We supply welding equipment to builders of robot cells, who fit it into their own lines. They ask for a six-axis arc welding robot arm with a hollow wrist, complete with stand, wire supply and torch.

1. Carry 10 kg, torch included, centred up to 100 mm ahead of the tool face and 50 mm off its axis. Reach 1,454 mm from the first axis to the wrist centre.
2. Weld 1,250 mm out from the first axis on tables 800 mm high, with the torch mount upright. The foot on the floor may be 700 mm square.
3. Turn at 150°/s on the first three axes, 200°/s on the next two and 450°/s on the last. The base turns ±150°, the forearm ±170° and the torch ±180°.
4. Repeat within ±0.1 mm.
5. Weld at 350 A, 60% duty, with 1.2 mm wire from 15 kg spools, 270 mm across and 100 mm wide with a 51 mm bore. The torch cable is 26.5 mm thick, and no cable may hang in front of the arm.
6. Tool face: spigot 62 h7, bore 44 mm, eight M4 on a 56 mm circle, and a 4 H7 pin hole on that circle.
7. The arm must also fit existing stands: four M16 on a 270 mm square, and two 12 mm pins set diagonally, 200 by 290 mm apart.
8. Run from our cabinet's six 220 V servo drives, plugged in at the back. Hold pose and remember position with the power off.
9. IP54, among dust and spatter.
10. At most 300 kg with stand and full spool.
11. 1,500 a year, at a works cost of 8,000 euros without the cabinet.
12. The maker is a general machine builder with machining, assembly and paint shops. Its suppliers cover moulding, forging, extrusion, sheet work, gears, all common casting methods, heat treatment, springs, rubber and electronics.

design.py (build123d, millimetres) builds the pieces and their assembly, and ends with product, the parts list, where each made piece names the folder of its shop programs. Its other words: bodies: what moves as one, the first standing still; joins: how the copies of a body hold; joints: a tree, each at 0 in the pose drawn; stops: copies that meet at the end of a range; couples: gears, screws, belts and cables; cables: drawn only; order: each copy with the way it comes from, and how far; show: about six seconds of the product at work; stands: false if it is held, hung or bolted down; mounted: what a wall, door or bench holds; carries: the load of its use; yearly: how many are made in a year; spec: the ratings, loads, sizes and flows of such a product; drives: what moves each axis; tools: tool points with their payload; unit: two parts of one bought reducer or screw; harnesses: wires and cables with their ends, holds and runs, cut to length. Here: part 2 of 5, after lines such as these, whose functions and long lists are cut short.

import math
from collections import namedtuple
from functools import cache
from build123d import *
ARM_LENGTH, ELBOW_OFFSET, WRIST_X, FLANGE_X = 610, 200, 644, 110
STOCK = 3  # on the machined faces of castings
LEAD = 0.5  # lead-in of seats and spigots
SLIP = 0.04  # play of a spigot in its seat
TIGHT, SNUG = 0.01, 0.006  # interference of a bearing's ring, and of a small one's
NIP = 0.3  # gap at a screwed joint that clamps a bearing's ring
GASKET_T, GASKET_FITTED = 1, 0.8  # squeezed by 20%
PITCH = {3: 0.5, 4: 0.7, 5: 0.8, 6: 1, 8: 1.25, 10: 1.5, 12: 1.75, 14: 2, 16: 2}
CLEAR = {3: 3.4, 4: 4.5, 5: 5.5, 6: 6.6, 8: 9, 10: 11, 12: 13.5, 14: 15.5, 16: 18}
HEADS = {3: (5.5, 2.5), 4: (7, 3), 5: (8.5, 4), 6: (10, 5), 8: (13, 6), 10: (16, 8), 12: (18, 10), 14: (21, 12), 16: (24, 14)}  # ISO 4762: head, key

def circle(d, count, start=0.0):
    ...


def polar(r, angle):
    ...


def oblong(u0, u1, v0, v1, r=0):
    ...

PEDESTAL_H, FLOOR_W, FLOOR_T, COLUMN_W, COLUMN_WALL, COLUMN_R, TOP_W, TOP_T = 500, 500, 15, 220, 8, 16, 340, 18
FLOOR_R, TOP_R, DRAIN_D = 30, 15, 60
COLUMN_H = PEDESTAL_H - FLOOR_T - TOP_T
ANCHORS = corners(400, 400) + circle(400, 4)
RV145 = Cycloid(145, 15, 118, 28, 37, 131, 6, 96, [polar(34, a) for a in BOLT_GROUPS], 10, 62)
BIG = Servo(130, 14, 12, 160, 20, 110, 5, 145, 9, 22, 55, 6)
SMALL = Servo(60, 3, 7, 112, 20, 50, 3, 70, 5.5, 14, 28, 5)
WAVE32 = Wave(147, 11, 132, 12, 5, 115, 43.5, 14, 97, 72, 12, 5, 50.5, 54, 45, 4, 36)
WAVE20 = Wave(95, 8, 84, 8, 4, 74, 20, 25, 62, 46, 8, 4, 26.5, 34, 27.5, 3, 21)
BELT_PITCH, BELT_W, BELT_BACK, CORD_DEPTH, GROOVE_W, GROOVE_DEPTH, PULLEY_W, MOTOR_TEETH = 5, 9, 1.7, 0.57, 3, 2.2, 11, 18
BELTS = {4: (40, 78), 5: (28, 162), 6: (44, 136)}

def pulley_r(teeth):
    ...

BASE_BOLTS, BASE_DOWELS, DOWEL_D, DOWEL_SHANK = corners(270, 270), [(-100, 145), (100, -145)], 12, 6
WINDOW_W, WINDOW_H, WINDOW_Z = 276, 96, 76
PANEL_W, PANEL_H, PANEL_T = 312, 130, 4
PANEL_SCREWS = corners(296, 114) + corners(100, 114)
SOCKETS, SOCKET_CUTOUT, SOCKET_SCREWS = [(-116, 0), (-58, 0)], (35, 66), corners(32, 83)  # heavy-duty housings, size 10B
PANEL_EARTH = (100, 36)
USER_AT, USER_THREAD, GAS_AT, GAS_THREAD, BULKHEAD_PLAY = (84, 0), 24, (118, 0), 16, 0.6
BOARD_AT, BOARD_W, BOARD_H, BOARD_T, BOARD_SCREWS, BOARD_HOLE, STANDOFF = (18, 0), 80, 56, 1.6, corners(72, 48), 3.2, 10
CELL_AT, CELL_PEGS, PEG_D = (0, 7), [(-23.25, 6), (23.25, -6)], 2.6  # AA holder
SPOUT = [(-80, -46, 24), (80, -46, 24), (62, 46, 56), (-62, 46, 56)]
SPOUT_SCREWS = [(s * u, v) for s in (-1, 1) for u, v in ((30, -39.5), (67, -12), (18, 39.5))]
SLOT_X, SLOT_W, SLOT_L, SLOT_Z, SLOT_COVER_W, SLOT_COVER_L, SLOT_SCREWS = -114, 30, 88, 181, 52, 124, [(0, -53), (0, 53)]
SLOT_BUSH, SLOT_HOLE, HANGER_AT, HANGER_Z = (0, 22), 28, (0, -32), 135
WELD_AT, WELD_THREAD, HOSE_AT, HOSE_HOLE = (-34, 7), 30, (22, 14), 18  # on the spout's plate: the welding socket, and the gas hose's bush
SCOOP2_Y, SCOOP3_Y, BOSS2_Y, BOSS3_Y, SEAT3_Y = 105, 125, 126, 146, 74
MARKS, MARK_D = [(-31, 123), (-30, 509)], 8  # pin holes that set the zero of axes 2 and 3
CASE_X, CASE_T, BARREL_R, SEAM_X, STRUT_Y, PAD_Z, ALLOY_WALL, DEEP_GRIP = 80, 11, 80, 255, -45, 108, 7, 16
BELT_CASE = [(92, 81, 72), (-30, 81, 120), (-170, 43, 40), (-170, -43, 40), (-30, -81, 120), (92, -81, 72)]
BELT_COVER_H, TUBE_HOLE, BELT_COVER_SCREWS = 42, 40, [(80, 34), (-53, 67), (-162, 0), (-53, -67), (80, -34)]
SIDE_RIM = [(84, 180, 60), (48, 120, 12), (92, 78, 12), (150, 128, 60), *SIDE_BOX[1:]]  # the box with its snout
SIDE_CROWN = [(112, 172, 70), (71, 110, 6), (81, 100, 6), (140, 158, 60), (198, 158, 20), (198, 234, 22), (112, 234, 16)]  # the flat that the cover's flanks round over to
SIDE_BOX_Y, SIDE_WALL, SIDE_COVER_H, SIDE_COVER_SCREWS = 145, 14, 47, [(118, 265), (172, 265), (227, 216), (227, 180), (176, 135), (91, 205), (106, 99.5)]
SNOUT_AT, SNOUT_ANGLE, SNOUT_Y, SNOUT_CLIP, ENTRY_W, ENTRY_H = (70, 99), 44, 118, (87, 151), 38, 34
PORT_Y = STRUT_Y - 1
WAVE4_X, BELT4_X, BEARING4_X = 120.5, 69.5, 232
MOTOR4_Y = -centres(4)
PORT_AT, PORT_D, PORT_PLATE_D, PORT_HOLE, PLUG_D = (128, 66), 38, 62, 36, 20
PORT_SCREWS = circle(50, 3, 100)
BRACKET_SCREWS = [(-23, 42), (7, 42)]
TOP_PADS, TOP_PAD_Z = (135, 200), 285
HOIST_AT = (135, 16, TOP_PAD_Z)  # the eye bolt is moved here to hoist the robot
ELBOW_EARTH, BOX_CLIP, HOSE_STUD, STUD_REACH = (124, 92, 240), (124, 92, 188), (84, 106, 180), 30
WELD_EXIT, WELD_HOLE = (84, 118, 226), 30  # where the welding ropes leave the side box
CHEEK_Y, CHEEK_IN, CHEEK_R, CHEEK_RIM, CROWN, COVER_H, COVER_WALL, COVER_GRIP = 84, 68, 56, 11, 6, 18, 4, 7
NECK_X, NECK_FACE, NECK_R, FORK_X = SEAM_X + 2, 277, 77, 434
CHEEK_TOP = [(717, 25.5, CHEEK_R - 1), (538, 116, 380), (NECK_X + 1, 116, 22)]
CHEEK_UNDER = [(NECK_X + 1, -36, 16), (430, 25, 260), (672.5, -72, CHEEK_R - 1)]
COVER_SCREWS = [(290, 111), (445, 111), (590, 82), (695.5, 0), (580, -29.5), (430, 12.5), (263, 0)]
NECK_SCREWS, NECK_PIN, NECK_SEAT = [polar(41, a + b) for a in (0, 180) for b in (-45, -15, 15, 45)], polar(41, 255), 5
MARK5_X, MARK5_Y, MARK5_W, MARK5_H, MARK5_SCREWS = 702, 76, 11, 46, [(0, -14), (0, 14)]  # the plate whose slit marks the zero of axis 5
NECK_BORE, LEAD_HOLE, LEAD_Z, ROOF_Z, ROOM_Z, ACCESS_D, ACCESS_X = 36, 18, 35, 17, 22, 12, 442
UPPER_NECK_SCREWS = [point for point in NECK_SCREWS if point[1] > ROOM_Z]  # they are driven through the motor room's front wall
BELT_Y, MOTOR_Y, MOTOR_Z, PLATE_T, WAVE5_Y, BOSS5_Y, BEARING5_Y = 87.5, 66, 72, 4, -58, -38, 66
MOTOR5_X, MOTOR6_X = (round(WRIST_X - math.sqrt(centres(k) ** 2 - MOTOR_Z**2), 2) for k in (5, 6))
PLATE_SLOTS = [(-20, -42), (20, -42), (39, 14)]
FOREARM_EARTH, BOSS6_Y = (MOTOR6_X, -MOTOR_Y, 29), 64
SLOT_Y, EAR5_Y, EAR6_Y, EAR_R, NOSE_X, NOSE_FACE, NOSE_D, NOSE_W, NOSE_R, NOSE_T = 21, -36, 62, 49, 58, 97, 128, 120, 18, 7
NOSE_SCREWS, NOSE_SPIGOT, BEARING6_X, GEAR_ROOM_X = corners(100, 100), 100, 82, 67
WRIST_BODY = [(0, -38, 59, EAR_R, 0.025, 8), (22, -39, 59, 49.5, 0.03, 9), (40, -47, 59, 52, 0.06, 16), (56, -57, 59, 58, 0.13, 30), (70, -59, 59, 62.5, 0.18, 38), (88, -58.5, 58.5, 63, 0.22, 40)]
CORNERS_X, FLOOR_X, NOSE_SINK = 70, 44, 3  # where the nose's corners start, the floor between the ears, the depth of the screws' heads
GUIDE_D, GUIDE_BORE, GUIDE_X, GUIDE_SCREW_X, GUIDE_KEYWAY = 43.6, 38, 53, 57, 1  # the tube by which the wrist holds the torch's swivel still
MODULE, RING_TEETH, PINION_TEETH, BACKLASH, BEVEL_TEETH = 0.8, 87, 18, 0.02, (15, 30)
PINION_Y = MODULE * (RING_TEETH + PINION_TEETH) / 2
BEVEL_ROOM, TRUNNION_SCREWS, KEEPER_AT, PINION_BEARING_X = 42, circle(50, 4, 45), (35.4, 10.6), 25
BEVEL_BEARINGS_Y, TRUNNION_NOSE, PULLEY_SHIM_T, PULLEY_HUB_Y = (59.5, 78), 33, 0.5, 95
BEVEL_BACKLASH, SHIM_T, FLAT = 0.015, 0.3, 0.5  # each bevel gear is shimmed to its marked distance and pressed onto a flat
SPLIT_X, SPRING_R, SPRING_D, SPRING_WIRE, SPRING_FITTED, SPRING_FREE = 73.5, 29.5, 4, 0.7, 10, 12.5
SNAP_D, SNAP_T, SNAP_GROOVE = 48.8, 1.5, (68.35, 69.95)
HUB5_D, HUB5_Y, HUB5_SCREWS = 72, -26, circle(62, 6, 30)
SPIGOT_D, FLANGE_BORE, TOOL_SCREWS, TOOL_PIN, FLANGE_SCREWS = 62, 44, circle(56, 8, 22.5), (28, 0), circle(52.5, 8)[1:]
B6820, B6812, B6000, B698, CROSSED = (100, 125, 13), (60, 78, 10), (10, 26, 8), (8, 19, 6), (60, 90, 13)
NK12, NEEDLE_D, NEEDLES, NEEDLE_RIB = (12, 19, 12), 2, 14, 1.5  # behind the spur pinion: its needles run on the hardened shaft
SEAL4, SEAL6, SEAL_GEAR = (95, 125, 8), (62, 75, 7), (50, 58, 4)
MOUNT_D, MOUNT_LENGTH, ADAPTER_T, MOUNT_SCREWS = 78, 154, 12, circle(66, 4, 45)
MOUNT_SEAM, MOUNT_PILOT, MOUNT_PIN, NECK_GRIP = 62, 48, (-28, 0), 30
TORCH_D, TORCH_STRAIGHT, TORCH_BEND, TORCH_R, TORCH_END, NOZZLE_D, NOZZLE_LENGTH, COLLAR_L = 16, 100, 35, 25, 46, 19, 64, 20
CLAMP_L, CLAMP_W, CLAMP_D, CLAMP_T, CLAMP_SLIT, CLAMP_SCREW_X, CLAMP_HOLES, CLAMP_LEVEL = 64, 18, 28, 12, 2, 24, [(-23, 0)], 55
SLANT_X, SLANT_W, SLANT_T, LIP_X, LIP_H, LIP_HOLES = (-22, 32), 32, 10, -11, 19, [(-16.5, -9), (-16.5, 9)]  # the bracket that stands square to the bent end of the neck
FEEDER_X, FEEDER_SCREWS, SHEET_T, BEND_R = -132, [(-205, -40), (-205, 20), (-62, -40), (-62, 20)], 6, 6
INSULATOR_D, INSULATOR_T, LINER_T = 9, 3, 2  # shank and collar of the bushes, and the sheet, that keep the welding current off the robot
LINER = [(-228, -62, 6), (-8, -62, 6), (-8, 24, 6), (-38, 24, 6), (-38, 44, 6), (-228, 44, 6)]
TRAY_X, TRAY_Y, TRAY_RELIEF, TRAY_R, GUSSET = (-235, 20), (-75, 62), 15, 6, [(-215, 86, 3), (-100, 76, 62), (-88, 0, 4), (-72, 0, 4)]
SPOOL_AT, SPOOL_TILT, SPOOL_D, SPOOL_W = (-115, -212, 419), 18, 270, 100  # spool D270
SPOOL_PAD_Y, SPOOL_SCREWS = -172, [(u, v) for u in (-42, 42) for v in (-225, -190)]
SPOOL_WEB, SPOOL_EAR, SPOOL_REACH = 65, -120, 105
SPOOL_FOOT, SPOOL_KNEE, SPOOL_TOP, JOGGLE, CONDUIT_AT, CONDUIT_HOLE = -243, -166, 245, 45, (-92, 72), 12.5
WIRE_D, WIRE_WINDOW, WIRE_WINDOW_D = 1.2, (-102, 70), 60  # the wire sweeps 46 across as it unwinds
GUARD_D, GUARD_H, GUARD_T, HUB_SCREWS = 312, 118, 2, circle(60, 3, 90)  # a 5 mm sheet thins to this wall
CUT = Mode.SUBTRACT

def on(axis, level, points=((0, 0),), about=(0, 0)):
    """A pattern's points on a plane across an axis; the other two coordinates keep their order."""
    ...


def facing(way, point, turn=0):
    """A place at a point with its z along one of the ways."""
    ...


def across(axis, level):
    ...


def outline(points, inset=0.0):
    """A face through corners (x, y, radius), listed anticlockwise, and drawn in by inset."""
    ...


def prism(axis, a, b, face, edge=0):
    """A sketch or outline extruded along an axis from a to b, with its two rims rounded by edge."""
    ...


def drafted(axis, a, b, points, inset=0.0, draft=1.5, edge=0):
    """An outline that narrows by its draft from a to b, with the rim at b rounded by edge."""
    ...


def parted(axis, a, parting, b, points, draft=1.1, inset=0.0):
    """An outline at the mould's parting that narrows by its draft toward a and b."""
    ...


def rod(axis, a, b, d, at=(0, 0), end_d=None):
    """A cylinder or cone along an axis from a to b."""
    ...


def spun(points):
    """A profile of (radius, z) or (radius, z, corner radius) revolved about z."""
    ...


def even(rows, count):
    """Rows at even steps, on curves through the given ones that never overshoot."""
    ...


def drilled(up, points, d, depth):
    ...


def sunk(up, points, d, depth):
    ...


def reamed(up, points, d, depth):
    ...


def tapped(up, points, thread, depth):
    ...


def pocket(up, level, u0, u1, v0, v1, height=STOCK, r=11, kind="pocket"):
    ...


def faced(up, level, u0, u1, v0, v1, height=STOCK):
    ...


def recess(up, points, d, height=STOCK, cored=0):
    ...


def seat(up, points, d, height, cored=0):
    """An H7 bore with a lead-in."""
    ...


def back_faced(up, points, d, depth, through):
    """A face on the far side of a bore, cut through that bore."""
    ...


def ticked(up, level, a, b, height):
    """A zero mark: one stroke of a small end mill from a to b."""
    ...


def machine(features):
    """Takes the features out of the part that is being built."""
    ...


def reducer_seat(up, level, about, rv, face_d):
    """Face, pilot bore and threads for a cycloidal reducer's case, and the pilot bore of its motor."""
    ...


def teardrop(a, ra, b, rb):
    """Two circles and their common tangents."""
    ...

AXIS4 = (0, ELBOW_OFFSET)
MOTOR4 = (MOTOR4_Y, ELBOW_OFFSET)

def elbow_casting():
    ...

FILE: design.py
ELBOW_FEATURES = [
    *reducer_seat("+Y", SEAT3_Y, (0, 0), RV145, 160),
    drilled("+Y", on("Y", SEAT3_Y, MARKS[1:], (0, -ARM_LENGTH)), MARK_D, 36),
    drilled("+Y", on("Y", SEAT3_Y - 12, [PORT_AT]), PLUG_D, 12),
    faced("+Y", SIDE_BOX_Y, 46, 238, 78, 276),
    tapped("+Y", on("Y", SIDE_BOX_Y, SIDE_COVER_SCREWS), 4, 11),
    sunk("+Y", on("Y", ELBOW_EARTH[1] + STOCK, [ELBOW_EARTH[::2]]), 22, STOCK),
    tapped("+Y", on("Y", SIDE_BOX_Y, [SNOUT_CLIP]), 6, 11),
    tapped("+Y", [ELBOW_EARTH, BOX_CLIP], 6, 11),
    recess("-Y", on("Y", SEAT3_Y - RV145.motor), 170, cored=BIG.pilot),
    tapped("-Y", on("Y", SEAT3_Y - RV145.motor, circle(BIG.pcd, 4, 45)), 8, 16),
    recess("-Y", on("Y", PORT_Y, about=PORT_AT), PORT_PLATE_D + 6, cored=PORT_D),
    tapped("-Y", on("Y", PORT_Y, PORT_SCREWS, PORT_AT), 4, 19),
    pocket("-X", CASE_X, -176, 97, ELBOW_OFFSET - 84, ELBOW_OFFSET + 86, 2 * STOCK),
    recess("-X", on("X", WAVE4_X, about=AXIS4), WAVE32.flange + 1, WAVE4_X - CASE_X, 106),
    seat("-X", on("X", 141, about=AXIS4), WAVE32.body, 141 - WAVE4_X, 106),
    tapped("-X", on("X", WAVE4_X, circle(WAVE32.pcd, WAVE32.count), AXIS4), 5, 11),
    recess("-X", on("X", CASE_X + CASE_T + 2 * STOCK, about=MOTOR4), SMALL.pilot + 2, CASE_T + 2 * STOCK),
    pocket("-Y", MOTOR4_Y + 32, CASE_X + CASE_T, CASE_X + CASE_T + 22, ELBOW_OFFSET - 78, ELBOW_OFFSET + 78, 84, 10.5),
    tapped("-X", on("X", CASE_X, circle(SMALL.pcd, 4, 45), MOTOR4), 4, 19),
    tapped("-X", on("X", CASE_X, BELT_COVER_SCREWS, AXIS4), 4, 19),
    recess("+X", on("X", SEAM_X, about=AXIS4), 2 * BARREL_R + 12, cored=110),
    seat("+X", on("X", BEARING4_X - 1, about=AXIS4), B6820[1], SEAM_X - BEARING4_X + 1, 110),  # the outer ring floats: the reducer locates the spindle
    ticked("+X", SEAM_X - 3, (0, ELBOW_OFFSET - NECK_R - 2), (0, ELBOW_OFFSET - NECK_R + 1), 3),
    tapped("+Z", [HOIST_AT], 12, 23),
    tapped("+Z", [(x, y, TOP_PAD_Z) for x in TOP_PADS for y in (-32, 32)], 6, 10),
    pocket("+Y", 23, -48, 32, PAD_Z, PAD_Z + 22, 38, 10.5),
    tapped("+Z", on("Z", PAD_Z, BRACKET_SCREWS), 10, 28),
]
BOX_BACK = [sunk("-X", [(HOSE_STUD[0] - 3, *HOSE_STUD[1:])], 14, 3), tapped("-X", [HOSE_STUD], 6, 10),
            sunk("-X", [(WELD_EXIT[0] - 3, *WELD_EXIT[1:])], WELD_HOLE + 5, 3), sunk("-X", [WELD_EXIT], WELD_HOLE, SIDE_WALL + 3)]
ELBOW_PORTS = {"-X": (-84, 28, 0), "-Z": (0, 28, -84)}  # grease for reducer 3
GREASE_WAYS = [feature for up, mouth in ELBOW_PORTS.items() for feature in (tapped(up, [mouth], 6, 9), drilled(up, [mouth], 4, 31))]


def make_elbow_housing():
    with BuildPart() as elbow:
        add(elbow_casting())
        machine(ELBOW_FEATURES + GREASE_WAYS + BOX_BACK)
    return elbow.part


WRIST = (WRIST_X, 0)
CHEEK = CHEEK_TOP + CHEEK_UNDER
FORK = [(FORK_X, -CHEEK_IN, 60), (750, -CHEEK_IN), (750, CHEEK_IN), (FORK_X, CHEEK_IN, 60)]
UNDER_ROOM = [(NECK_FACE + STOCK, -56, 10), (520, -64, 10), (520, 64, 10), (NECK_FACE + STOCK, 56, 10)]


def motor_window(x):
    return parted("Y", -105, 0, 105, oblong(x - 34, x + 34, MOTOR_Z - 34.5, MOTOR_Z + 33.5, 5))


@cache
def forearm_casting():
    side = CHEEK_Y + STOCK
    sections = [(t, outline([(x, z + (CROWN - 1.7) * (1 - t * t) * (x < WRIST_X), r) for x, z, r in CHEEK_TOP] + CHEEK_UNDER, 1.7 * (t - 1))) for t in (0, 0.5, 1)]
    neck = rod("X", NECK_X - STOCK - 1, 380, 2 * NECK_R, end_d=2 * NECK_R - 6) & parted("Y", -90, 0, 90, [(NECK_X - STOCK, -90), (270, -90), (325, -22, 90), (375, 10), (375, 90), (NECK_X - STOCK, 90)])
    with BuildPart() as fork:
        add([Solid.make_loft([across("Y", s * t * side) * face.outer_wire() for t, face in sections]) for s in (-1, 1)])
        add(neck)
        for s in (-1, 1):  # pads for a dress pack
            add(drafted("Y", s * (CHEEK_IN - 2), s * 84, oblong(540, 572, 90, 104)) & prism("Z", 90, 105, teardrop((556, s * 60), 8, (556, s * 76), 7)))
        add(drafted("Y", CHEEK_IN - 2, MARK5_Y + 7, oblong(MARK5_X - 12, MARK5_X, -26, 26, 1), draft=1.1))
        add([prism("Z", -100, 150, FORK), prism("Z", -100, ROOF_Z, UNDER_ROOM, 4)], mode=CUT)
        add(rod("Y", -CHEEK_IN - 4, BOSS5_Y + STOCK, 106, WRIST, 103))
        add(rod("Y", CHEEK_IN + 4, BOSS6_Y - STOCK, 102, WRIST, 98))
        add([rod("X", FORK_X - 1, ACCESS_X, ACCESS_D + 8, point) for point in UPPER_NECK_SCREWS])
        # belt pockets and motor room
        for s in (-1, 1):
            add(drafted("Y", s * 100, s * (CHEEK_Y - 10), CHEEK, CHEEK_RIM - 0.5), mode=CUT)
            add(drafted("Y", s * 100, s * (CHEEK_Y - 10), CHEEK, 6) & drafted("Y", s * 100, s * (CHEEK_Y - 10), oblong(444, 566, -40, 40)), mode=CUT)  # for the belt's lower run
        add(rod("Y", CHEEK_IN + 4, BEARING5_Y + B6812[2] + 1, 100, WRIST, 98))
        add(prism("Y", -56, 56, [(NECK_FACE, ROOM_Z, 1.5), (FORK_X - ALLOY_WALL, ROOM_Z, 3), (FORK_X - ALLOY_WALL, 111, 8), (NECK_X + 10, 111, 8), (NECK_X + 10, 38, 3), (NECK_FACE, 38, 3)], 1.2), mode=CUT)
        for x in (MOTOR5_X, MOTOR6_X):
            add(motor_window(x), mode=CUT)
    return fork.part


def plate_screws(side, level):
    """Motor 6 is driven from the arm's side, motor 5 from the other; their plates reach toward each other."""
    return on("Y", side * level, [(-side * u, v) for u, v in PLATE_SLOTS], (MOTOR6_X if side > 0 else MOTOR5_X, MOTOR_Z))


def cheek_features(up, s):
    return [
        faced(up, s * CHEEK_Y, NECK_X - 2, 706, -62, 122),
        pocket(up, s * MOTOR_Y, NECK_X + 10, FORK_X - 6, 20, MOTOR_Z + 34, CHEEK_Y - MOTOR_Y, 7),
        tapped(up, on("Y", s * CHEEK_Y, COVER_SCREWS), 4, 11),
        tapped(up, plate_screws(s, MOTOR_Y), 4, 14),
    ]


FOREARM_FEATURES = [
    *cheek_features("-Y", -1),
    recess("-Y", on("Y", WAVE5_Y, about=WRIST), WAVE20.flange + 1, CHEEK_Y + WAVE5_Y),
    seat("-Y", on("Y", BOSS5_Y + 4, about=WRIST), WAVE20.body, BOSS5_Y + 4 - WAVE5_Y),
    tapped("-Y", on("Y", WAVE5_Y, circle(WAVE20.pcd, WAVE20.count), WRIST), 4, 10),
    back_faced("-Y", on("Y", BOSS5_Y, about=WRIST), 108, 6, WAVE20.body),
    tapped("-Y", [FOREARM_EARTH], 6, 12),
    *cheek_features("+Y", 1),
    seat("+Y", on("Y", BOSS6_Y - 4, about=WRIST), B6812[1], BEARING5_Y + B6812[2] + 5 - BOSS6_Y),  # the outer ring floats: the reducer locates the wrist
    back_faced("+Y", on("Y", BOSS6_Y, about=WRIST), 104, 6, B6812[1]),
    recess("-X", on("X", NECK_X), 2 * NECK_R + 6),
    seat("-X", on("X", NECK_X + NECK_SEAT), SEAL4[0], NECK_SEAT),
    sunk("-X", on("X", NECK_X + NECK_SEAT), NECK_BORE, NECK_FACE - NECK_X - NECK_SEAT + 1),
    sunk("-X", on("X", NECK_X + NECK_SEAT, [(0, LEAD_Z)]), LEAD_HOLE + 4, 21),
    drilled("-X", on("X", NECK_X + NECK_SEAT, NECK_SCREWS), CLEAR[6], 19),
    reamed("-X", on("X", NECK_X + NECK_SEAT, [NECK_PIN]), 6, 9),
    ticked("-X", NECK_X + 3, (0, -NECK_R - 2), (0, 1 - NECK_R), 3),
    pocket("-Z", ROOF_Z - 0.5, NECK_FACE, NECK_FACE + 24, -57, 57, 95, 10.5),
]
ACCESS_HOLES = drilled("+X", on("X", ACCESS_X, UPPER_NECK_SCREWS), ACCESS_D, 18)
MARK5_THREADS = tapped("+X", on("X", MARK5_X, MARK5_SCREWS, (MARK5_Y, 0)), 4, 7.2)


def make_forearm():
    with BuildPart() as fork:
        add(forearm_casting())
        machine([*FOREARM_FEATURES, ACCESS_HOLES, MARK5_THREADS])
    return fork.part


@cache
def nose_outline():
    with BuildSketch() as nose:
        half, less = NOSE_W / 2, 1.2  # draft
        add(outline([(-half, less - half, NOSE_R), (0, -half), (half, less - half, NOSE_R), (half, half - less, NOSE_R), (0, half), (-half, half - less, NOSE_R)]))
        Circle(NOSE_D / 2)
        fillet([v for v in nose.vertices() if 10 < min(abs(v.X), abs(v.Y)) < 30], 20)
    return nose.sketch


@cache
def wrist_casting():
    sections = [across("X", x) * outline([(near, -near * fall - half, r), (0, -half, 60), (far, far * fall - half, r), (far, half - far * fall, r), (0, half, 60), (near, half + near * fall, r)])
                for x, near, far, half, fall, r in even(WRIST_BODY, 9)]
    nose = prism("X", CORNERS_X - 0.5, NOSE_FACE + STOCK + 1, nose_outline())
    nose = nose.fillet(12, nose.faces().sort_by(Axis.X)[0].edges())
    with BuildPart() as wrist:
        add(Solid.make_loft([section.outer_wire() for section in sections]))
        add(Solid.revolve(sections[0].split(Plane.XY), 180, Axis((0, 0, 0), (0, -1, 0))))
        add(nose & parted("Y", -70, 0, 70, oblong(CORNERS_X, NOSE_FACE + 10, -70, 70)))
        add(facing("+X", (0, 0, 0), 45) * spun([(0, 46), (50, 46), (NOSE_D / 2 + 0.3, 70, 36), (NOSE_D / 2 + 0.3, NOSE_FACE + STOCK + 1), (0, NOSE_FACE + STOCK + 1)]))
        add(parted("Y", -70, 0, 70, oblong(-70, NOSE_FACE + STOCK, -70, 70)), mode=Mode.INTERSECT)
        add(facing("-Y", (0, EAR5_Y + 1, 0)) * spun([(0, 0), (CHEEK_R, 0, 3), (CHEEK_R + 1, 40), (0, 40)]), mode=CUT)  # round the forearm's boss
        add([rod("Y", 50, EAR6_Y + STOCK, 81, end_d=79.5), rod("Y", -30, EAR5_Y - STOCK, 81, end_d=80)])
        add(prism("Y", 2 - SLOT_Y, SLOT_Y, [(-80, -90, 12), (FLOOR_X, -90, 12), (FLOOR_X, -36, 30), (NOSE_X + 2, 0, 12), (FLOOR_X, 36, 30), (FLOOR_X, 90, 12), (-80, 90, 12)], 9), mode=CUT)
        add([rod("X", 110, BEARING6_X + STOCK, NOSE_SPIGOT - 6), rod("X", 110, GEAR_ROOM_X + STOCK, 78), rod("X", 110, 40, 36), rod("Y", 70, SLOT_Y + 7, BEVEL_ROOM - 6)], mode=CUT)
    return wrist.part


WRIST_FEATURES = [
    faced("+X", NOSE_FACE - NIP, -66, 66, -66, 66, STOCK + NIP),
    seat("+X", on("X", BEARING6_X), NOSE_SPIGOT, NOSE_FACE - NIP - BEARING6_X, 74),
    recess("+X", on("X", GEAR_ROOM_X), 84, BEARING6_X - GEAR_ROOM_X, 32),
    seat("+X", on("X", GEAR_ROOM_X - SEAL_GEAR[2]), SEAL_GEAR[1], SEAL_GEAR[2]),
    recess("+X", on("X", GEAR_ROOM_X - 6), SEAL_GEAR[0] + 2, 2),
    recess("+X", on("X", FLOOR_X), FLANGE_BORE, GEAR_ROOM_X - 6 - FLOOR_X, 32),
    recess("+X", on("X", GEAR_ROOM_X, [(PINION_Y, 0)]), 21, NOSE_FACE - GEAR_ROOM_X),
    seat("+X", on("X", PINION_BEARING_X, [(PINION_Y, 0)]), B698[1], GEAR_ROOM_X - PINION_BEARING_X),
    sunk("+X", on("X", PINION_BEARING_X, [(PINION_Y, 0)]), 16, 8),
    tapped("+X", on("X", NOSE_FACE - NIP, NOSE_SCREWS), 4, 12),
    tapped("+X", on("X", GEAR_ROOM_X, [KEEPER_AT]), 4, 10),
    recess("+Y", on("Y", EAR6_Y), 84),
    seat("+Y", on("Y", SLOT_Y + 4), BEVEL_ROOM, EAR6_Y - SLOT_Y - 4),
    tapped("+Y", on("Y", EAR6_Y, TRUNNION_SCREWS), 4, 11),
    drilled("+Y", on("Y", EAR6_Y, HUB5_SCREWS), 7.5, EAR6_Y - SLOT_Y + 1),  # the hub's screws and their driver pass here
    ticked("+Y", NOSE_D / 2 - 1, (CORNERS_X + 8, 0), (NOSE_FACE - 3, 0), 2),
    recess("-Y", on("Y", EAR5_Y), 84),
    seat("-Y", on("Y", HUB5_Y), HUB5_D, HUB5_Y - EAR5_Y),
    drilled("-Y", on("Y", HUB5_Y, HUB5_SCREWS), CLEAR[4], 8),
    pocket("-X", 33, -SLOT_Y, 3, -46, 46, EAR_R + 34, 10.5),
    recess("+Z", [(GUIDE_SCREW_X, 0, 55)], 12, 7),
]
GUIDE_THREAD = [sunk("+Z", [(GUIDE_SCREW_X, 0, 55)], 6, 23), tapped("+Z", [(GUIDE_SCREW_X, 0, 32)], 4, 12)]


def make_wrist_body():
    with BuildPart() as wrist:
        add(wrist_casting())
        machine(WRIST_FEATURES + GUIDE_THREAD)
    return wrist.part


# Covers lie rim down on z = 0. The edge is a radius, or the outline of the crown that the flanks round over to
Cover = namedtuple("Cover", "points height edge screws grip", defaults=(COVER_GRIP,))


def flipped(points):
    return [(u, -v, *r) for u, v, *r in points[::-1]]


NEAR_COVER = Cover(CHEEK, COVER_H, 8, COVER_SCREWS)
FAR_COVER = Cover(flipped(CHEEK), COVER_H, 8, flipped(COVER_SCREWS))
BELT_COVER = Cover(BELT_CASE, BELT_COVER_H, 33, BELT_COVER_SCREWS, DEEP_GRIP)
SIDE_COVER = Cover(flipped(SIDE_RIM), SIDE_COVER_H, flipped(SIDE_CROWN), flipped(SIDE_COVER_SCREWS), DEEP_GRIP)
ENTRY = Pos(flipped([SNOUT_AT])[0]) * Rot(0, 0, SNOUT_ANGLE - 180)  # on the cable cover, with y along the harness, inward


def notches(cover, low, high, r, grow):
    """At each screw a round-ended channel that runs out through the cover's edge."""
    rim = outline(cover.points).outer_wire()
    for point in cover.screws:
        way = rim.closest_points(Vertex(*point, 0))[0] - Vector(point)
        yield Pos(point) * Rot(0, 0, math.degrees(math.atan2(way.Y, way.X))) * drafted("Z", low, high, oblong(-r, 16, -r, r, r - 0.5), draft=grow)


def cover_body(cover, wall):
    if not isinstance(cover.edge, list):
        return drafted("Z", -2, cover.height - wall, cover.points, wall, 3, cover.edge - wall)
    sections = []
    for out, up in (polar(1, 12 * k) for k in range(8)):
        share = 1 - out + 0.1 * up
        points = [[a + share * (b - a) for a, b in zip(*pair)] for pair in zip(cover.points, cover.edge)]
        sections.append(Pos(0, 0, (cover.height - wall + 2) * up - 2) * outline(points, wall * out).outer_wire())
    return Solid.make_loft(sections)


def entry_arch(start, end, low, more=0):
    """The notch in the cable cover's snout, and the grommet that fills it."""
    half, top = ENTRY_W / 2 + more, ENTRY_H + more
    return prism("Y", start, end, [(-half + low / 30, low), (half - low / 30, low), (half - top / 30, top, half - 2), (top / 30 - half, top, half - 2)])


def cover_outside(cover):
    return cover_body(cover, 0).cut(*notches(cover, cover.grip, cover.height + 1, 4.5, -1.5))


def cover_room(cover):
    room = cover_body(cover, COVER_WALL)
    if cover is SIDE_COVER:
        room += ENTRY * entry_arch(-4, 14, -2)
    return room.cut(*notches(cover, cover.height, -3, 9, -1.5))


def cover_casting(cover):
    return cover_outside(cover) - cover_room(cover)


def cover_features(cover):
    u, v = zip(*(p[:2] for p in cover.points))
    return [
        faced("-Z", 0, min(u) - 2, max(u) + 2, min(v) - 2, max(v) + 2, 2),
        drilled("-Z", on("Z", 0, cover.screws), CLEAR[4], cover.grip + 1),
    ]


BELT_COVER_FEATURES = cover_features(BELT_COVER) + [seat("-Z", on("Z", BELT_COVER_H + 0.5), TUBE_HOLE, COVER_WALL + 0.5)]


def make_near_cheek_cover():
    with BuildPart() as cover:
        add(cover_casting(NEAR_COVER))
        machine(cover_features(NEAR_COVER))
    return cover.part


def make_far_cheek_cover():
    with BuildPart() as cover:
        add(cover_casting(FAR_COVER))
        machine(cover_features(FAR_COVER))
    return cover.part


def make_belt_cover():
    with BuildPart() as cover:
        add(cover_casting(BELT_COVER))
        machine(BELT_COVER_FEATURES)
    return cover.part


def make_cable_cover():
    with BuildPart() as cover:
        add(cover_casting(SIDE_COVER))
        machine(cover_features(SIDE_COVER))
    return cover.part


# ---------------------------------------------------------------- turned pieces

# Where a piece starts along z, then its outside and its bore as (diameter, up to z)
Turned = namedtuple("Turned", "start outside inside")
OUTPUT4_X = WAVE4_X + WAVE32.face
GUARD_TUBE, TUBE_BEARING = (34, 1, 29, 274), (34.1, 38, 12)  # the tube stands still inside axis 4: outside, wall, from, to; and the plain bush round its end
BELT_COVER_X = CASE_X - GASKET_FITTED - BELT_COVER_H
SPINDLE = Turned(OUTPUT4_X - 2.5, [(50 - SLIP, OUTPUT4_X), (90, OUTPUT4_X + 12), (44, BEARING4_X - 3), (106, BEARING4_X), (B6820[0] + TIGHT, BEARING4_X + B6820[2]), (SEAL4[0] - SLIP, NECK_X + NECK_SEAT)],
                 [(WAVE32.bore + 1, OUTPUT4_X + 12), (WAVE32.bore, NECK_X + NECK_SEAT - TUBE_BEARING[2]), (TUBE_BEARING[1], NECK_X + NECK_SEAT)])
TUBE_BUSH = Turned(GUARD_TUBE[2] - 3, [(TUBE_HOLE + 6, BELT_COVER_X), (TUBE_HOLE + 0.1, BELT_COVER_X + 6)], [(GUARD_TUBE[0] - 2.4, GUARD_TUBE[2]), (GUARD_TUBE[0] - 0.1, BELT_COVER_X + 6)])
HUB5 = Turned(WAVE5_Y + WAVE20.face - 2.5, [(WAVE20.bore + 14 - SLIP, WAVE5_Y + WAVE20.face), (HUB5_D - SLIP, HUB5_Y)], [])
TRUNNION_END, NEEDLE_X = BEVEL_BEARINGS_Y[1] + B6000[2], GEAR_ROOM_X - NK12[2]
DISH_Y = TRUNNION_END + PULLEY_SHIM_T
TRUNNION = Turned(EAR6_Y - 4, [(BEVEL_ROOM - SLIP, EAR6_Y), (B6812[0] + TIGHT, 76), (64, 77.5), (TRUNNION_NOSE, TRUNNION_END)],
                  [(B6000[1] - SNUG, BEVEL_BEARINGS_Y[0] + B6000[2]), (23, BEVEL_BEARINGS_Y[1]), (B6000[1] - SNUG, TRUNNION_END)])
BEVEL_SHAFT = Turned(53, [(6 + SNUG, BEVEL_BEARINGS_Y[0]), (B6000[0] + TIGHT, PULLEY_HUB_Y), (14, PULLEY_HUB_Y + 1.5)], [])
PINION_SHAFT = Turned(6, [(B698[0] + SNUG, PINION_BEARING_X + B698[2]), (11.2, 34), (NK12[0], 70), (MODULE * (PINION_TEETH + 2), 81)], [])  # the ball bearing locates it both ways
SPACER = Turned(PINION_BEARING_X + B698[2], [(B698[1] - 0.1, NEEDLE_X)], [(16, NEEDLE_X)])
RING_GEAR = Turned(62, [(SEAL_GEAR[0], SPLIT_X), (MODULE * (RING_TEETH + 2), 81), (66, BEARING6_X), (CROSSED[0] + TIGHT, 88)], [(FLANGE_BORE, 88)])
SPLIT_GEAR = Turned(70, [(MODULE * (RING_TEETH + 2), SPLIT_X)], [(SEAL_GEAR[0] + 0.2, SPLIT_X)])
TOOL_FLANGE = Turned(88 + NIP, [(CROSSED[0] + TIGHT, 95), (66, 96.5), (SPIGOT_D, FLANGE_X)], [(FLANGE_BORE, FLANGE_X)])
NOSE_PLATE = Turned(BEARING6_X + NIP, [(NOSE_SPIGOT - SLIP, NOSE_FACE), (158, NOSE_FACE + NOSE_T - 1), (110, NOSE_FACE + NOSE_T)], [(CROSSED[1] - TIGHT, 95), (80, 96.5), (SEAL6[1], NOSE_FACE + NOSE_T)])

ADAPTER = Turned(-4, [(MOUNT_D, ADAPTER_T), (MOUNT_PILOT - SLIP, ADAPTER_T + 3)], [(SPIGOT_D + SLIP, 0), (FLANGE_BORE, ADAPTER_T + 3)])
PULLEYS = {
    4: Turned(-PULLEY_W / 2, [(2 * pulley_r(BELTS[4][0]), PULLEY_W / 2)], [(WAVE32.bore, WAVE4_X - WAVE32.end - BELT4_X), (WAVE32.end_d + SLIP, PULLEY_W / 2)]),
    5: Turned(-PULLEY_W / 2, [(2 * pulley_r(BELTS[5][0]), PULLEY_W / 2)], [(WAVE20.bore, BELT_Y + WAVE5_Y - WAVE20.end), (WAVE20.end_d + SLIP, PULLEY_W / 2)]),
    6: Turned(-PULLEY_W / 2, [(2 * pulley_r(BELTS[6][0]), PULLEY_W / 2), (22, PULLEY_HUB_Y - BELT_Y)], [(TRUNNION_NOSE + 2, DISH_Y - BELT_Y), (B6000[0] + SLIP, PULLEY_HUB_Y - BELT_Y)]),
}
KEY_W, KEY_L, KEY_SEAT = 3, 8, 1.8  # DIN 6885
KEY_Y = (DISH_Y + PULLEY_HUB_Y) / 2


def contour(start, steps, side):
    """(radius, z) along the outside (side 1) or the bore (side -1), with a lead-in on each edge that stands out."""
    points, radii = [], [None, *(d / 2 for d, _ in steps), None]
    for k, (d, end) in enumerate(steps):
        first, last = (LEAD if other is None else min(max(side * (d / 2 - other), 0), LEAD) for other in (radii[k], radii[k + 2]))
        points += [(round(d / 2 - side * first, 4), start), (round(d / 2, 4), start + LEAD * (first > 0)), (round(d / 2, 4), end - LEAD * (last > 0)), (round(d / 2 - side * last, 4), end)]
        start = end
    return list(dict.fromkeys(points))


def turned(shape):
    bore = contour(shape.start, shape.inside, -1) or [(0, shape.start), (0, shape.outside[-1][1])]
    return spun(contour(shape.start, shape.outside, 1) + bore[::-1])


def turned_piece(shape, features=(), within=None, less=()):
    with BuildPart() as piece:
        add(turned(shape))
        if within:
            add(within, mode=Mode.INTERSECT)
        if less:
            add(less, mode=CUT)
        machine(features)
    return piece.part


def tooth_gaps(teeth, low, high):
    """The gaps of a 20 degree involute gear that has a tooth on x."""
    pitch, pressure = MODULE * teeth / 2, math.radians(20)
    base, root = pitch * math.cos(pressure), pitch - 1.25 * MODULE
    radii = [root + 2.4 * MODULE * k / 5 for k in range(6)]
    rolled = [math.acos(min(base / r, 1)) for r in radii]
    half = [90 / teeth + math.degrees(BACKLASH / 2 / pitch + math.tan(a) - a - math.tan(pressure) + pressure) for a in rolled]
    left, right = ([polar(r, 180 / teeth + s * h) for r, h in zip(radii, half)] for s in (-1, 1))
    gap = Face(Wire([Edge.make_spline(left), Edge.make_line(left[-1], right[-1]), Edge.make_spline(right[::-1]), Edge.make_line(right[0], left[0])]))
    return [Rot(0, 0, 360 * k / teeth) * prism("Z", low, high, gap) for k in range(teeth)]


def belt_grooves(teeth, half=PULLEY_W / 2):
    root = pulley_r(teeth) - GROOVE_DEPTH + GROOVE_W / 2
    groove = prism("Z", -half, half, teardrop((root, 0), GROOVE_W / 2, (root + 3, 0), GROOVE_W / 2))
    return [Rot(0, 0, 360 * k / teeth) * groove for k in range(teeth)]


def spring_pockets(up, floor, spare):
    """Each gear holds half of each spring, and bears on one of its ends; at the other the pocket is longer by spare."""
    low, high = sorted((-math.copysign(SPRING_FITTED / 2, spare), math.copysign(SPRING_FITTED / 2, spare) + spare))
    for k in range(4):
        u, v, _ = zip(*(Vector(SPRING_R + r, t).rotate(Axis.Z, 90 * k) for r, t in ((-2.8, low), (2.8, high))))
        yield pocket(up, floor, *sorted(u), *sorted(v), abs(floor - SPLIT_X), 0.8)


SPINDLE_END = NECK_X + NECK_SEAT
SPINDLE_FEATURES = [
    drilled("-Z", on("Z", OUTPUT4_X, circle(WAVE32.out_pcd, WAVE32.out_count)), CLEAR[5], 13),
    drilled("+Z", on("Z", SPINDLE_END, circle(WAVE32.out_pcd, WAVE32.out_count, 90)[1:]), 9, 34),  # the reducer's screws and their driver pass here
    drilled("+Z", on("Z", SPINDLE_END, [(0, LEAD_Z)]), LEAD_HOLE, 34),
    tapped("+Z", on("Z", SPINDLE_END, NECK_SCREWS), 6, 17),
    reamed("+Z", on("Z", SPINDLE_END, [NECK_PIN]), 6, 9),
]
HUB5_FEATURES = [
    sunk("+Z", on("Z", HUB5_Y, circle(WAVE20.out_pcd, WAVE20.out_count)), 8, 4.2),
    drilled("+Z", on("Z", HUB5_Y, circle(WAVE20.out_pcd, WAVE20.out_count)), CLEAR[4], 7.5),
    tapped("+Z", on("Z", HUB5_Y, HUB5_SCREWS), 4, 8.5),
]
TRUNNION_FEATURES = [drilled("+Z", on("Z", 77.5, TRUNNION_SCREWS), CLEAR[4], 16)]
BEVEL_SHAFT_FEATURES = [
    pocket("+X", B6000[0] / 2 - KEY_SEAT, -KEY_W / 2, KEY_W / 2, KEY_Y - KEY_L / 2, KEY_Y + KEY_L / 2, KEY_SEAT, 1.4),
    pocket("+X", 3 - FLAT, -4.5, 4.5, BEVEL_SHAFT.start - 3, BEVEL_BEARINGS_Y[0] - SHIM_T / 2, FLAT + 0.2, 2.1),
]
PINION_SHAFT_FEATURES = [pocket("-X", FLAT - 4, -4.5, 4.5, PINION_SHAFT.start - 3, PINION_BEARING_X - SHIM_T / 2, FLAT + 0.2, 2.1)]
RING_GEAR_FEATURES = [tapped("+Z", on("Z", 88, [(-u, -v) for u, v in FLANGE_SCREWS]), 3, 8), *spring_pockets("-Z", SPLIT_X + SPRING_D / 2 + 0.1, 1.5)]
SPLIT_GEAR_FEATURES = list(spring_pockets("+Z", SPLIT_X - SPRING_D / 2, -1.5))
TOOL_FLANGE_FEATURES = [
    sunk("+Z", on("Z", FLANGE_X, FLANGE_SCREWS), 6, 3.5),
    drilled("+Z", on("Z", FLANGE_X, FLANGE_SCREWS), CLEAR[3], 22.5),
    tapped("+Z", on("Z", FLANGE_X, TOOL_SCREWS), 4, 8),
    reamed("+Z", on("Z", FLANGE_X, [TOOL_PIN]), 4, 6),
    ticked("+Z", FLANGE_X - 2, (0, SPIGOT_D / 2), (0, SPIGOT_D / 2 + 2), 2),
]
NOSE_PLATE_FEATURES = [
    sunk("+Z", on("Z", NOSE_FACE + NOSE_T - 1, NOSE_SCREWS), 8, NOSE_SINK),
    drilled("+Z", on("Z", NOSE_FACE + NOSE_T - 1, NOSE_SCREWS), CLEAR[4], NOSE_T),
    ticked("+Z", NOSE_FACE + NOSE_T - 0.5, (0, 39.5), (0, 50), 0.5),
]
ADAPTER_FEATURES = [
    sunk("+Z", on("Z", ADAPTER_T, TOOL_SCREWS), 7.5, 6),
    drilled("+Z", on("Z", ADAPTER_T, TOOL_SCREWS), CLEAR[4], ADAPTER_T + 0.5),
    tapped("+Z", on("Z", ADAPTER_T, MOUNT_SCREWS), 4, 12.5),
    reamed("+Z", on("Z", ADAPTER_T, [TOOL_PIN]), 4, ADAPTER_T + 0.5),
    reamed("+Z", on("Z", ADAPTER_T, [MOUNT_PIN]), 4, 6),
    ticked("-Z", ADAPTER.start + 3, (0, MOUNT_D / 2 - 0.5), (0, MOUNT_D / 2 + 2), 3),
]
PULLEY_FEATURES = {
    4: [drilled("-Z", on("Z", -PULLEY_W / 2, circle(WAVE32.end_pcd, 6)), CLEAR[4], 7)],
    5: [drilled("-Z", on("Z", -PULLEY_W / 2, circle(WAVE20.end_pcd, 6)), CLEAR[3], 9)],
    6: [drilled("+Z", on("Z", PULLEY_W / 2, TRUNNION_SCREWS), 9, PULLEY_W + 0.2)],
}


def make_axis_4_spindle():
    return turned_piece(SPINDLE, SPINDLE_FEATURES)


def make_trunnion():
    return turned_piece(TRUNNION, TRUNNION_FEATURES)


def make_bevel_shaft():
    return turned_piece(BEVEL_SHAFT, BEVEL_SHAFT_FEATURES)


def make_pinion_shaft():
    return turned_piece(PINION_SHAFT, PINION_SHAFT_FEATURES, less=tooth_gaps(PINION_TEETH, 69, 82))


def make_bearing_spacer():
    return turned_piece(SPACER)


def make_ring_gear():
    return turned_piece(RING_GEAR, RING_GEAR_FEATURES, less=[*tooth_gaps(RING_TEETH, SPLIT_X - 1, 82), ring(SNAP_D, SEAL_GEAR[0] + 1, *SNAP_GROOVE)])


def make_split_gear():
    return turned_piece(SPLIT_GEAR, SPLIT_GEAR_FEATURES, less=tooth_gaps(RING_TEETH, 69, SPLIT_X + 1))


def make_axis_5_hub():
    return turned_piece(HUB5, HUB5_FEATURES)


def make_tube_bush():
    return turned_piece(TUBE_BUSH)


def make_tool_flange():
    return turned_piece(TOOL_FLANGE, TOOL_FLANGE_FEATURES)


def make_nose_plate():
    return turned_piece(NOSE_PLATE, NOSE_PLATE_FEATURES, within=prism("Z", NOSE_X, FLANGE_X, nose_outline()))


def make_torch_adapter():
    return turned_piece(ADAPTER, ADAPTER_FEATURES)


def make_axis_4_pulley():
    return turned_piece(PULLEYS[4], PULLEY_FEATURES[4], less=belt_grooves(BELTS[4][0]))


def make_axis_5_pulley():
    return turned_piece(PULLEYS[5], PULLEY_FEATURES[5], less=belt_grooves(BELTS[5][0]))


KEYWAY_TO = B6000[0] / 2 + 1.4


def make_axis_6_pulley():
    return turned_piece(PULLEYS[6], PULLEY_FEATURES[6], less=[*belt_grooves(BELTS[6][0]), prism("Z", -10, 10, oblong(0, KEYWAY_TO, -KEY_W / 2, KEY_W / 2))])


def make_guard_tube():
    d, wall, start, end = GUARD_TUBE
    with BuildPart() as tube:
        with BuildSketch(Plane.XY.offset(start)):
            Circle(d / 2)
            Circle(d / 2 - wall, mode=CUT)
        extrude(amount=end - start)
    return tube.part


def clamp_features(width, thickness):
    """The bore for the neck, and the screw that draws the slit shut."""
    mouth = [(CLAMP_SCREW_X, width / 2, thickness / 2)]
    return [seat("+Z", on("Z", -0.5), TORCH_D, thickness + 0.5), drilled("+Y", mouth, CLEAR[4], width / 2 - 0.5), tapped("+Y", mouth, 4, width / 2 + 11)]


NECK_CLAMP_FEATURES = [*clamp_features(CLAMP_W, CLAMP_T), tapped("+Z", on("Z", CLAMP_T, CLAMP_HOLES), 5, 8)]
NECK_BRACKET_FEATURES = [pocket("+Z", SLANT_T, LIP_X, SLANT_X[1] + 6, -SLANT_W, SLANT_W, LIP_H - SLANT_T), *clamp_features(SLANT_W, SLANT_T), tapped("+Z", on("Z", LIP_H, LIP_HOLES), 5, 10)]


def clamp_outline():
    with BuildSketch() as clamp:
        RectangleRounded(CLAMP_L, CLAMP_W, 2)
        Circle(CLAMP_D / 2)
        fillet([v for v in clamp.vertices() if abs(v.X) < CLAMP_D / 2], 9)
    return clamp.face()


def bracket_outline():
    return outline(oblong(*SLANT_X, -SLANT_W / 2, SLANT_W / 2, 4))


def slit_piece(face, height, features):
    with BuildPart() as clamp:
        extrude(face, height, dir=(0, 0, 1))
        Box(CLAMP_L, CLAMP_SLIT, height, align=(Align.MIN, Align.CENTER, Align.MIN), mode=CUT)
        machine(features)
    return clamp.part


def make_neck_clamp():
    return slit_piece(clamp_outline(), CLAMP_T, NECK_CLAMP_FEATURES)


def make_neck_bracket():
    return slit_piece(bracket_outline(), LIP_H, NECK_BRACKET_FEATURES)


# ---------------------------------------------------------------- plate and sheet

# A flat piece: its thickness, its outline with what the laser cuts out, and the holes that are tapped afterwards
Flat = namedtuple("Flat", "thickness face tapped")


def disc(d, at=(0, 0)):
    return Pos(at) * Face(Wire.make_circle(d / 2))


def panel(w, h, r, at=(0, 0)):
    return Pos(at) * outline(oblong(-w / 2, w / 2, -h / 2, h / 2, r))


def shifted(points, *centres):
    return [(u + a, v + b) for a, b in centres for u, v in points]


def flat(thickness, face, cutouts, threads=()):
    return Flat(thickness, face.cut(*cutouts).faces()[0], [tapped("+Z", on("Z", thickness, points), size, thickness + 2 * PITCH[size]) for size, points in threads])


FLOOR_PLATE = flat(FLOOR_T, panel(FLOOR_W, FLOOR_W, FLOOR_R), [disc(DRAIN_D), *(disc(CLEAR[16], p) for p in ANCHORS)])
TOP_PLATE = flat(TOP_T, panel(TOP_W, TOP_W, TOP_R), [disc(DRAIN_D)], [(16, BASE_BOLTS)])
TOP_PLATE.tapped.append(reamed("+Z", on("Z", TOP_T, BASE_DOWELS), DOWEL_SHANK, TOP_T + 1))
CONNECTOR_PLATE = flat(PANEL_T, panel(PANEL_W, PANEL_H, 6), [*(disc(CLEAR[5], p) for p in PANEL_SCREWS), *(panel(*SOCKET_CUTOUT, 3, p) for p in SOCKETS), *(disc(CLEAR[3], p) for p in shifted(BOARD_SCREWS, BOARD_AT)),
                                                             disc(USER_THREAD + BULKHEAD_PLAY, USER_AT), disc(GAS_THREAD + BULKHEAD_PLAY, GAS_AT), disc(CLEAR[6], PANEL_EARTH)], [(4, shifted(SOCKET_SCREWS, *SOCKETS))])
PANEL_GASKET = flat(GASKET_T, panel(PANEL_W, PANEL_H, 6), [panel(WINDOW_W, WINDOW_H, 10), *(disc(CLEAR[5], p) for p in PANEL_SCREWS)])
SPOUT_PLATE = flat(PANEL_T, outline(flipped(SPOUT)), [*(disc(CLEAR[5], p) for p in flipped(SPOUT_SCREWS)), disc(WELD_THREAD + BULKHEAD_PLAY, WELD_AT), disc(HOSE_HOLE, HOSE_AT)])
SLOT_COVER = flat(PANEL_T, panel(SLOT_COVER_W, SLOT_COVER_L, 22), [disc(SLOT_HOLE, SLOT_BUSH), disc(CLEAR[6], HANGER_AT), *(disc(CLEAR[5], p) for p in SLOT_SCREWS)])
SLOT_GASKET = flat(GASKET_T, panel(SLOT_COVER_W, SLOT_COVER_L, 22), [panel(SLOT_W, SLOT_L, 8), *(disc(CLEAR[5], p) for p in SLOT_SCREWS)])
FEEDER_LINER = flat(LINER_T, outline(LINER), [disc(INSULATOR_D + 0.2, p) for p in FEEDER_SCREWS])
PORT_PLATE = flat(PANEL_T, disc(PORT_PLATE_D), [disc(PORT_HOLE), *(disc(CLEAR[4], p) for p in PORT_SCREWS)])
MARK5_T = 2
ZERO_MARK = flat(MARK5_T, panel(MARK5_W, MARK5_H, 5), [panel(6, 2.4, 1), *(disc(CLEAR[4], p) for p in MARK5_SCREWS)])
MOTOR_PLATE = flat(PLATE_T, outline([(-32, -49, 6), (32, -49, 6), (32, 6, 2), (46, 6, 4), (46, 22, 4), (32, 22, 2), (32, 32, 6), (-32, 32, 6)]),
                   [disc(SMALL.pilot + 0.3), *(teardrop((u - 1.5, v), CLEAR[4] / 2, (u + 1.5, v), CLEAR[4] / 2) for u, v in PLATE_SLOTS)], [(4, circle(SMALL.pcd, 4, 45))])


def flat_piece(shape):
    with BuildPart() as plate:
        extrude(shape.face, shape.thickness, dir=(0, 0, 1))
        machine(shape.tapped)
    return plate.part


def make_floor_plate():
    return flat_piece(FLOOR_PLATE)


def make_top_plate():
    return flat_piece(TOP_PLATE)


def make_connector_plate():
    return flat_piece(CONNECTOR_PLATE)


def make_spout_plate():
    return flat_piece(SPOUT_PLATE)


def make_slot_cover():
    return flat_piece(SLOT_COVER)


def make_slot_gasket():
    return flat_piece(SLOT_GASKET)


def make_panel_gasket():
    return flat_piece(PANEL_GASKET)


def make_feeder_liner():
    return flat_piece(FEEDER_LINER)


def make_port_plate():
    return flat_piece(PORT_PLATE)


def make_motor_plate():
    return flat_piece(MOTOR_PLATE)


def make_zero_mark():
    return flat_piece(ZERO_MARK)


def gasket(cover):
    """It lies under a cover's rim, with a tab at each screw."""
    opening = outline(cover.points, COVER_WALL + 1).cut(*(disc(19, p) for p in cover.screws))
    return flat(GASKET_T, outline(cover.points), [opening, *(disc(CLEAR[4], p) for p in cover.screws)])


def make_cheek_gasket():
    return flat_piece(gasket(NEAR_COVER))


def make_belt_gasket():
    return flat_piece(gasket(BELT_COVER))


def make_cable_gasket():
    return flat_piece(gasket(SIDE_COVER))


def make_battery_board():
    return flat_piece(flat(BOARD_T, panel(BOARD_W, BOARD_H, 0), [disc(BOARD_HOLE, p) for p in BOARD_SCREWS] + [disc(PEG_D, p) for p in shifted(CELL_PEGS, CELL_AT)]))


def make_column():
    with BuildPart() as column:
        with BuildSketch():
            RectangleRounded(COLUMN_W, COLUMN_W, COLUMN_R)
            offset(amount=-COLUMN_WALL, mode=CUT)
        extrude(amount=COLUMN_H)
    return column.part


def make_feeder_bracket():
    (back, front), (near, far), top = TRAY_X, TRAY_Y, PAD_Z + SHEET_T
    with BuildPart() as bracket:
        add(prism("X", back, front, [(0, PAD_Z), (0, top), (near, top, BEND_R + SHEET_T), (near, -10), (near + SHEET_T, -10), (near + SHEET_T, PAD_Z, BEND_R)]))
        add(prism("Y", near, far, [(GUSSET[0][0], top), *GUSSET, (GUSSET[-1][0], top)]), mode=Mode.INTERSECT)
        add(prism("Z", PAD_Z, top, oblong(back, front, near + TRAY_RELIEF, far, TRAY_R)))
        machine([drilled("+Z", on("Z", top, BRACKET_SCREWS), CLEAR[10], SHEET_T), drilled("+Z", on("Z", top, FEEDER_SCREWS), INSULATOR_D + BULKHEAD_PLAY, SHEET_T)])
    return bracket.part


FOOT_Z = SPOOL_AT[1] - SPOOL_PAD_Y
SPOOL_FORK = [(-SPOOL_WEB, SPOOL_FOOT, 8), (-20, SPOOL_FOOT, 6), (-20, -195, 12), (20, -195, 12), (20, SPOOL_FOOT, 6), (SPOOL_WEB, SPOOL_FOOT, 8)]
SPOOL_FLARE = [(SPOOL_EAR, 205, 10), (-SPOOL_WEB, 160, 20)]


def make_spool_bracket():
    step, lag, wide = -FOOT_Z - SHEET_T, SHEET_T * math.tan(math.radians(JOGGLE / 2)), BEND_R + SHEET_T
    with BuildPart() as bracket:
        add(prism("X", SPOOL_EAR, SPOOL_WEB, [
            (SPOOL_FOOT, FOOT_Z), (SPOOL_KNEE + lag, FOOT_Z, wide), (SPOOL_KNEE + step + lag, -SHEET_T, BEND_R), (SPOOL_TOP, -SHEET_T, wide), (SPOOL_TOP, SPOOL_REACH),
            (SPOOL_TOP - SHEET_T, SPOOL_REACH), (SPOOL_TOP - SHEET_T, 0, BEND_R), (SPOOL_KNEE + step, 0, wide), (SPOOL_KNEE, -step, BEND_R), (SPOOL_FOOT, -step)]))
        add(prism("Z", FOOT_Z, SPOOL_REACH, [*SPOOL_FORK, (SPOOL_WEB, SPOOL_TOP), (SPOOL_EAR, SPOOL_TOP), *SPOOL_FLARE]), mode=Mode.INTERSECT)
        machine([drilled("+Z", on("Z", -step, SPOOL_SCREWS) + on("Z", 0, HUB_SCREWS), CLEAR[8], SHEET_T), drilled("+Y", on("Y", SPOOL_TOP, [CONDUIT_AT]), CONDUIT_HOLE, SHEET_T)])
    return bracket.part


def guard_body(wall):
    r = GUARD_D / 2 - wall
    return spun([(0, wall), (r - 6, wall, 14 - wall), (r, GUARD_H + wall), (0, GUARD_H + wall)])


GUARD_HOLES = [drilled("-Z", on("Z", 0, HUB_SCREWS), CLEAR[8], GUARD_T + 1), sunk("+Y", on("Y", 142, [WIRE_WINDOW]), WIRE_WINDOW_D, 72)]


def make_spool_guard():
    with BuildPart() as guard:
        add(guard_body(0))
        add(guard_body(GUARD_T), mode=CUT)
        machine(GUARD_HOLES)
    return guard.part


# ---------------------------------------------------------------- bought pieces, to their outer sizes


def holes(points, d, a, b):
    add([rod("Z", a, b, d, point) for point in points], mode=CUT)


def threads(points, size, a, b, male=False):
    return [{"male": male, "d": size, "pitch": PITCH[size], "from": [*p, a], "to": [*p, b]} for p in points]


def ring(bore, outside, a, b):
    return spun(oblong(bore / 2, outside / 2, a, b))


def make_screw(size, length):
    head, key = HEADS[size]
    with BuildPart() as screw:
        add(spun([(0, -length), (0.4 * size, -length), (size / 2, size / 10 - length), (size / 2, 0), (head / 2, 0), (head / 2, 0.9 * size), (head / 2 - size / 10, size), (0, size)]))
        with BuildSketch(Plane.XY.offset(size)):
            RegularPolygon(key / 2, 6, major_radius=False)
        extrude(amount=-0.55 * size, mode=CUT)
    return screw.part


def make_button_screw():
    with BuildPart() as screw:
        add(spun([(0, -8), (2, -8), (2, 0), (3.8, 0), (3.8, 0.35), (3.2, 1.2), (1.6, 2.2), (0, 2.2)]))
        with BuildSketch(Plane.XY.offset(2.2)):
            RegularPolygon(1.25, 6, major_radius=False)
        extrude(amount=-1.3, mode=CUT)
    return screw.part


def make_hexagon(flats, bore, height):
    with BuildPart() as nut:
        with BuildSketch():
            RegularPolygon(flats / 2, 6, major_radius=False)
            Circle(bore / 2, mode=CUT)
        extrude(amount=height)
    return nut.part


def make_bearing_ring(bearing, outer):
    bore, outside, width = bearing
    wall = 0.32 * (outside - bore)
    if bore <= 20:
        return ring(bore + wall + 0.5, outside, 0, width) if outer else ring(bore, bore + wall, 0, width)
    row = Pos(0, 0, width / 2) * Solid.make_torus((bore + outside) / 4, 0.45 * wall + SLIP * outer)  # the rolling row is drawn as one with the inner ring
    return ring(outside - wall, outside, 0, width) - row if outer else ring(bore, bore + wall, 0, width) + row


def make_needle_ring():
    bore, outside, width = NK12
    with BuildPart() as race:
        add(ring(bore + NEEDLE_D / 2, outside, 0, width))
        add(rod("Z", NEEDLE_RIB, width - NEEDLE_RIB, bore + 2 * NEEDLE_D), mode=CUT)
    return race.part


def make_needle_cage():
    pitch, low, high = NK12[0] + NEEDLE_D, NEEDLE_RIB + 0.1, NK12[2] - NEEDLE_RIB - 0.1
    with BuildPart() as cage:
        add(ring(pitch - 0.8, pitch + 1, low, high))
        add([rod("Z", low + 0.7, high - 0.7, NEEDLE_D - SLIP / 2, point) for point in circle(pitch, NEEDLES)])
    return cage.part
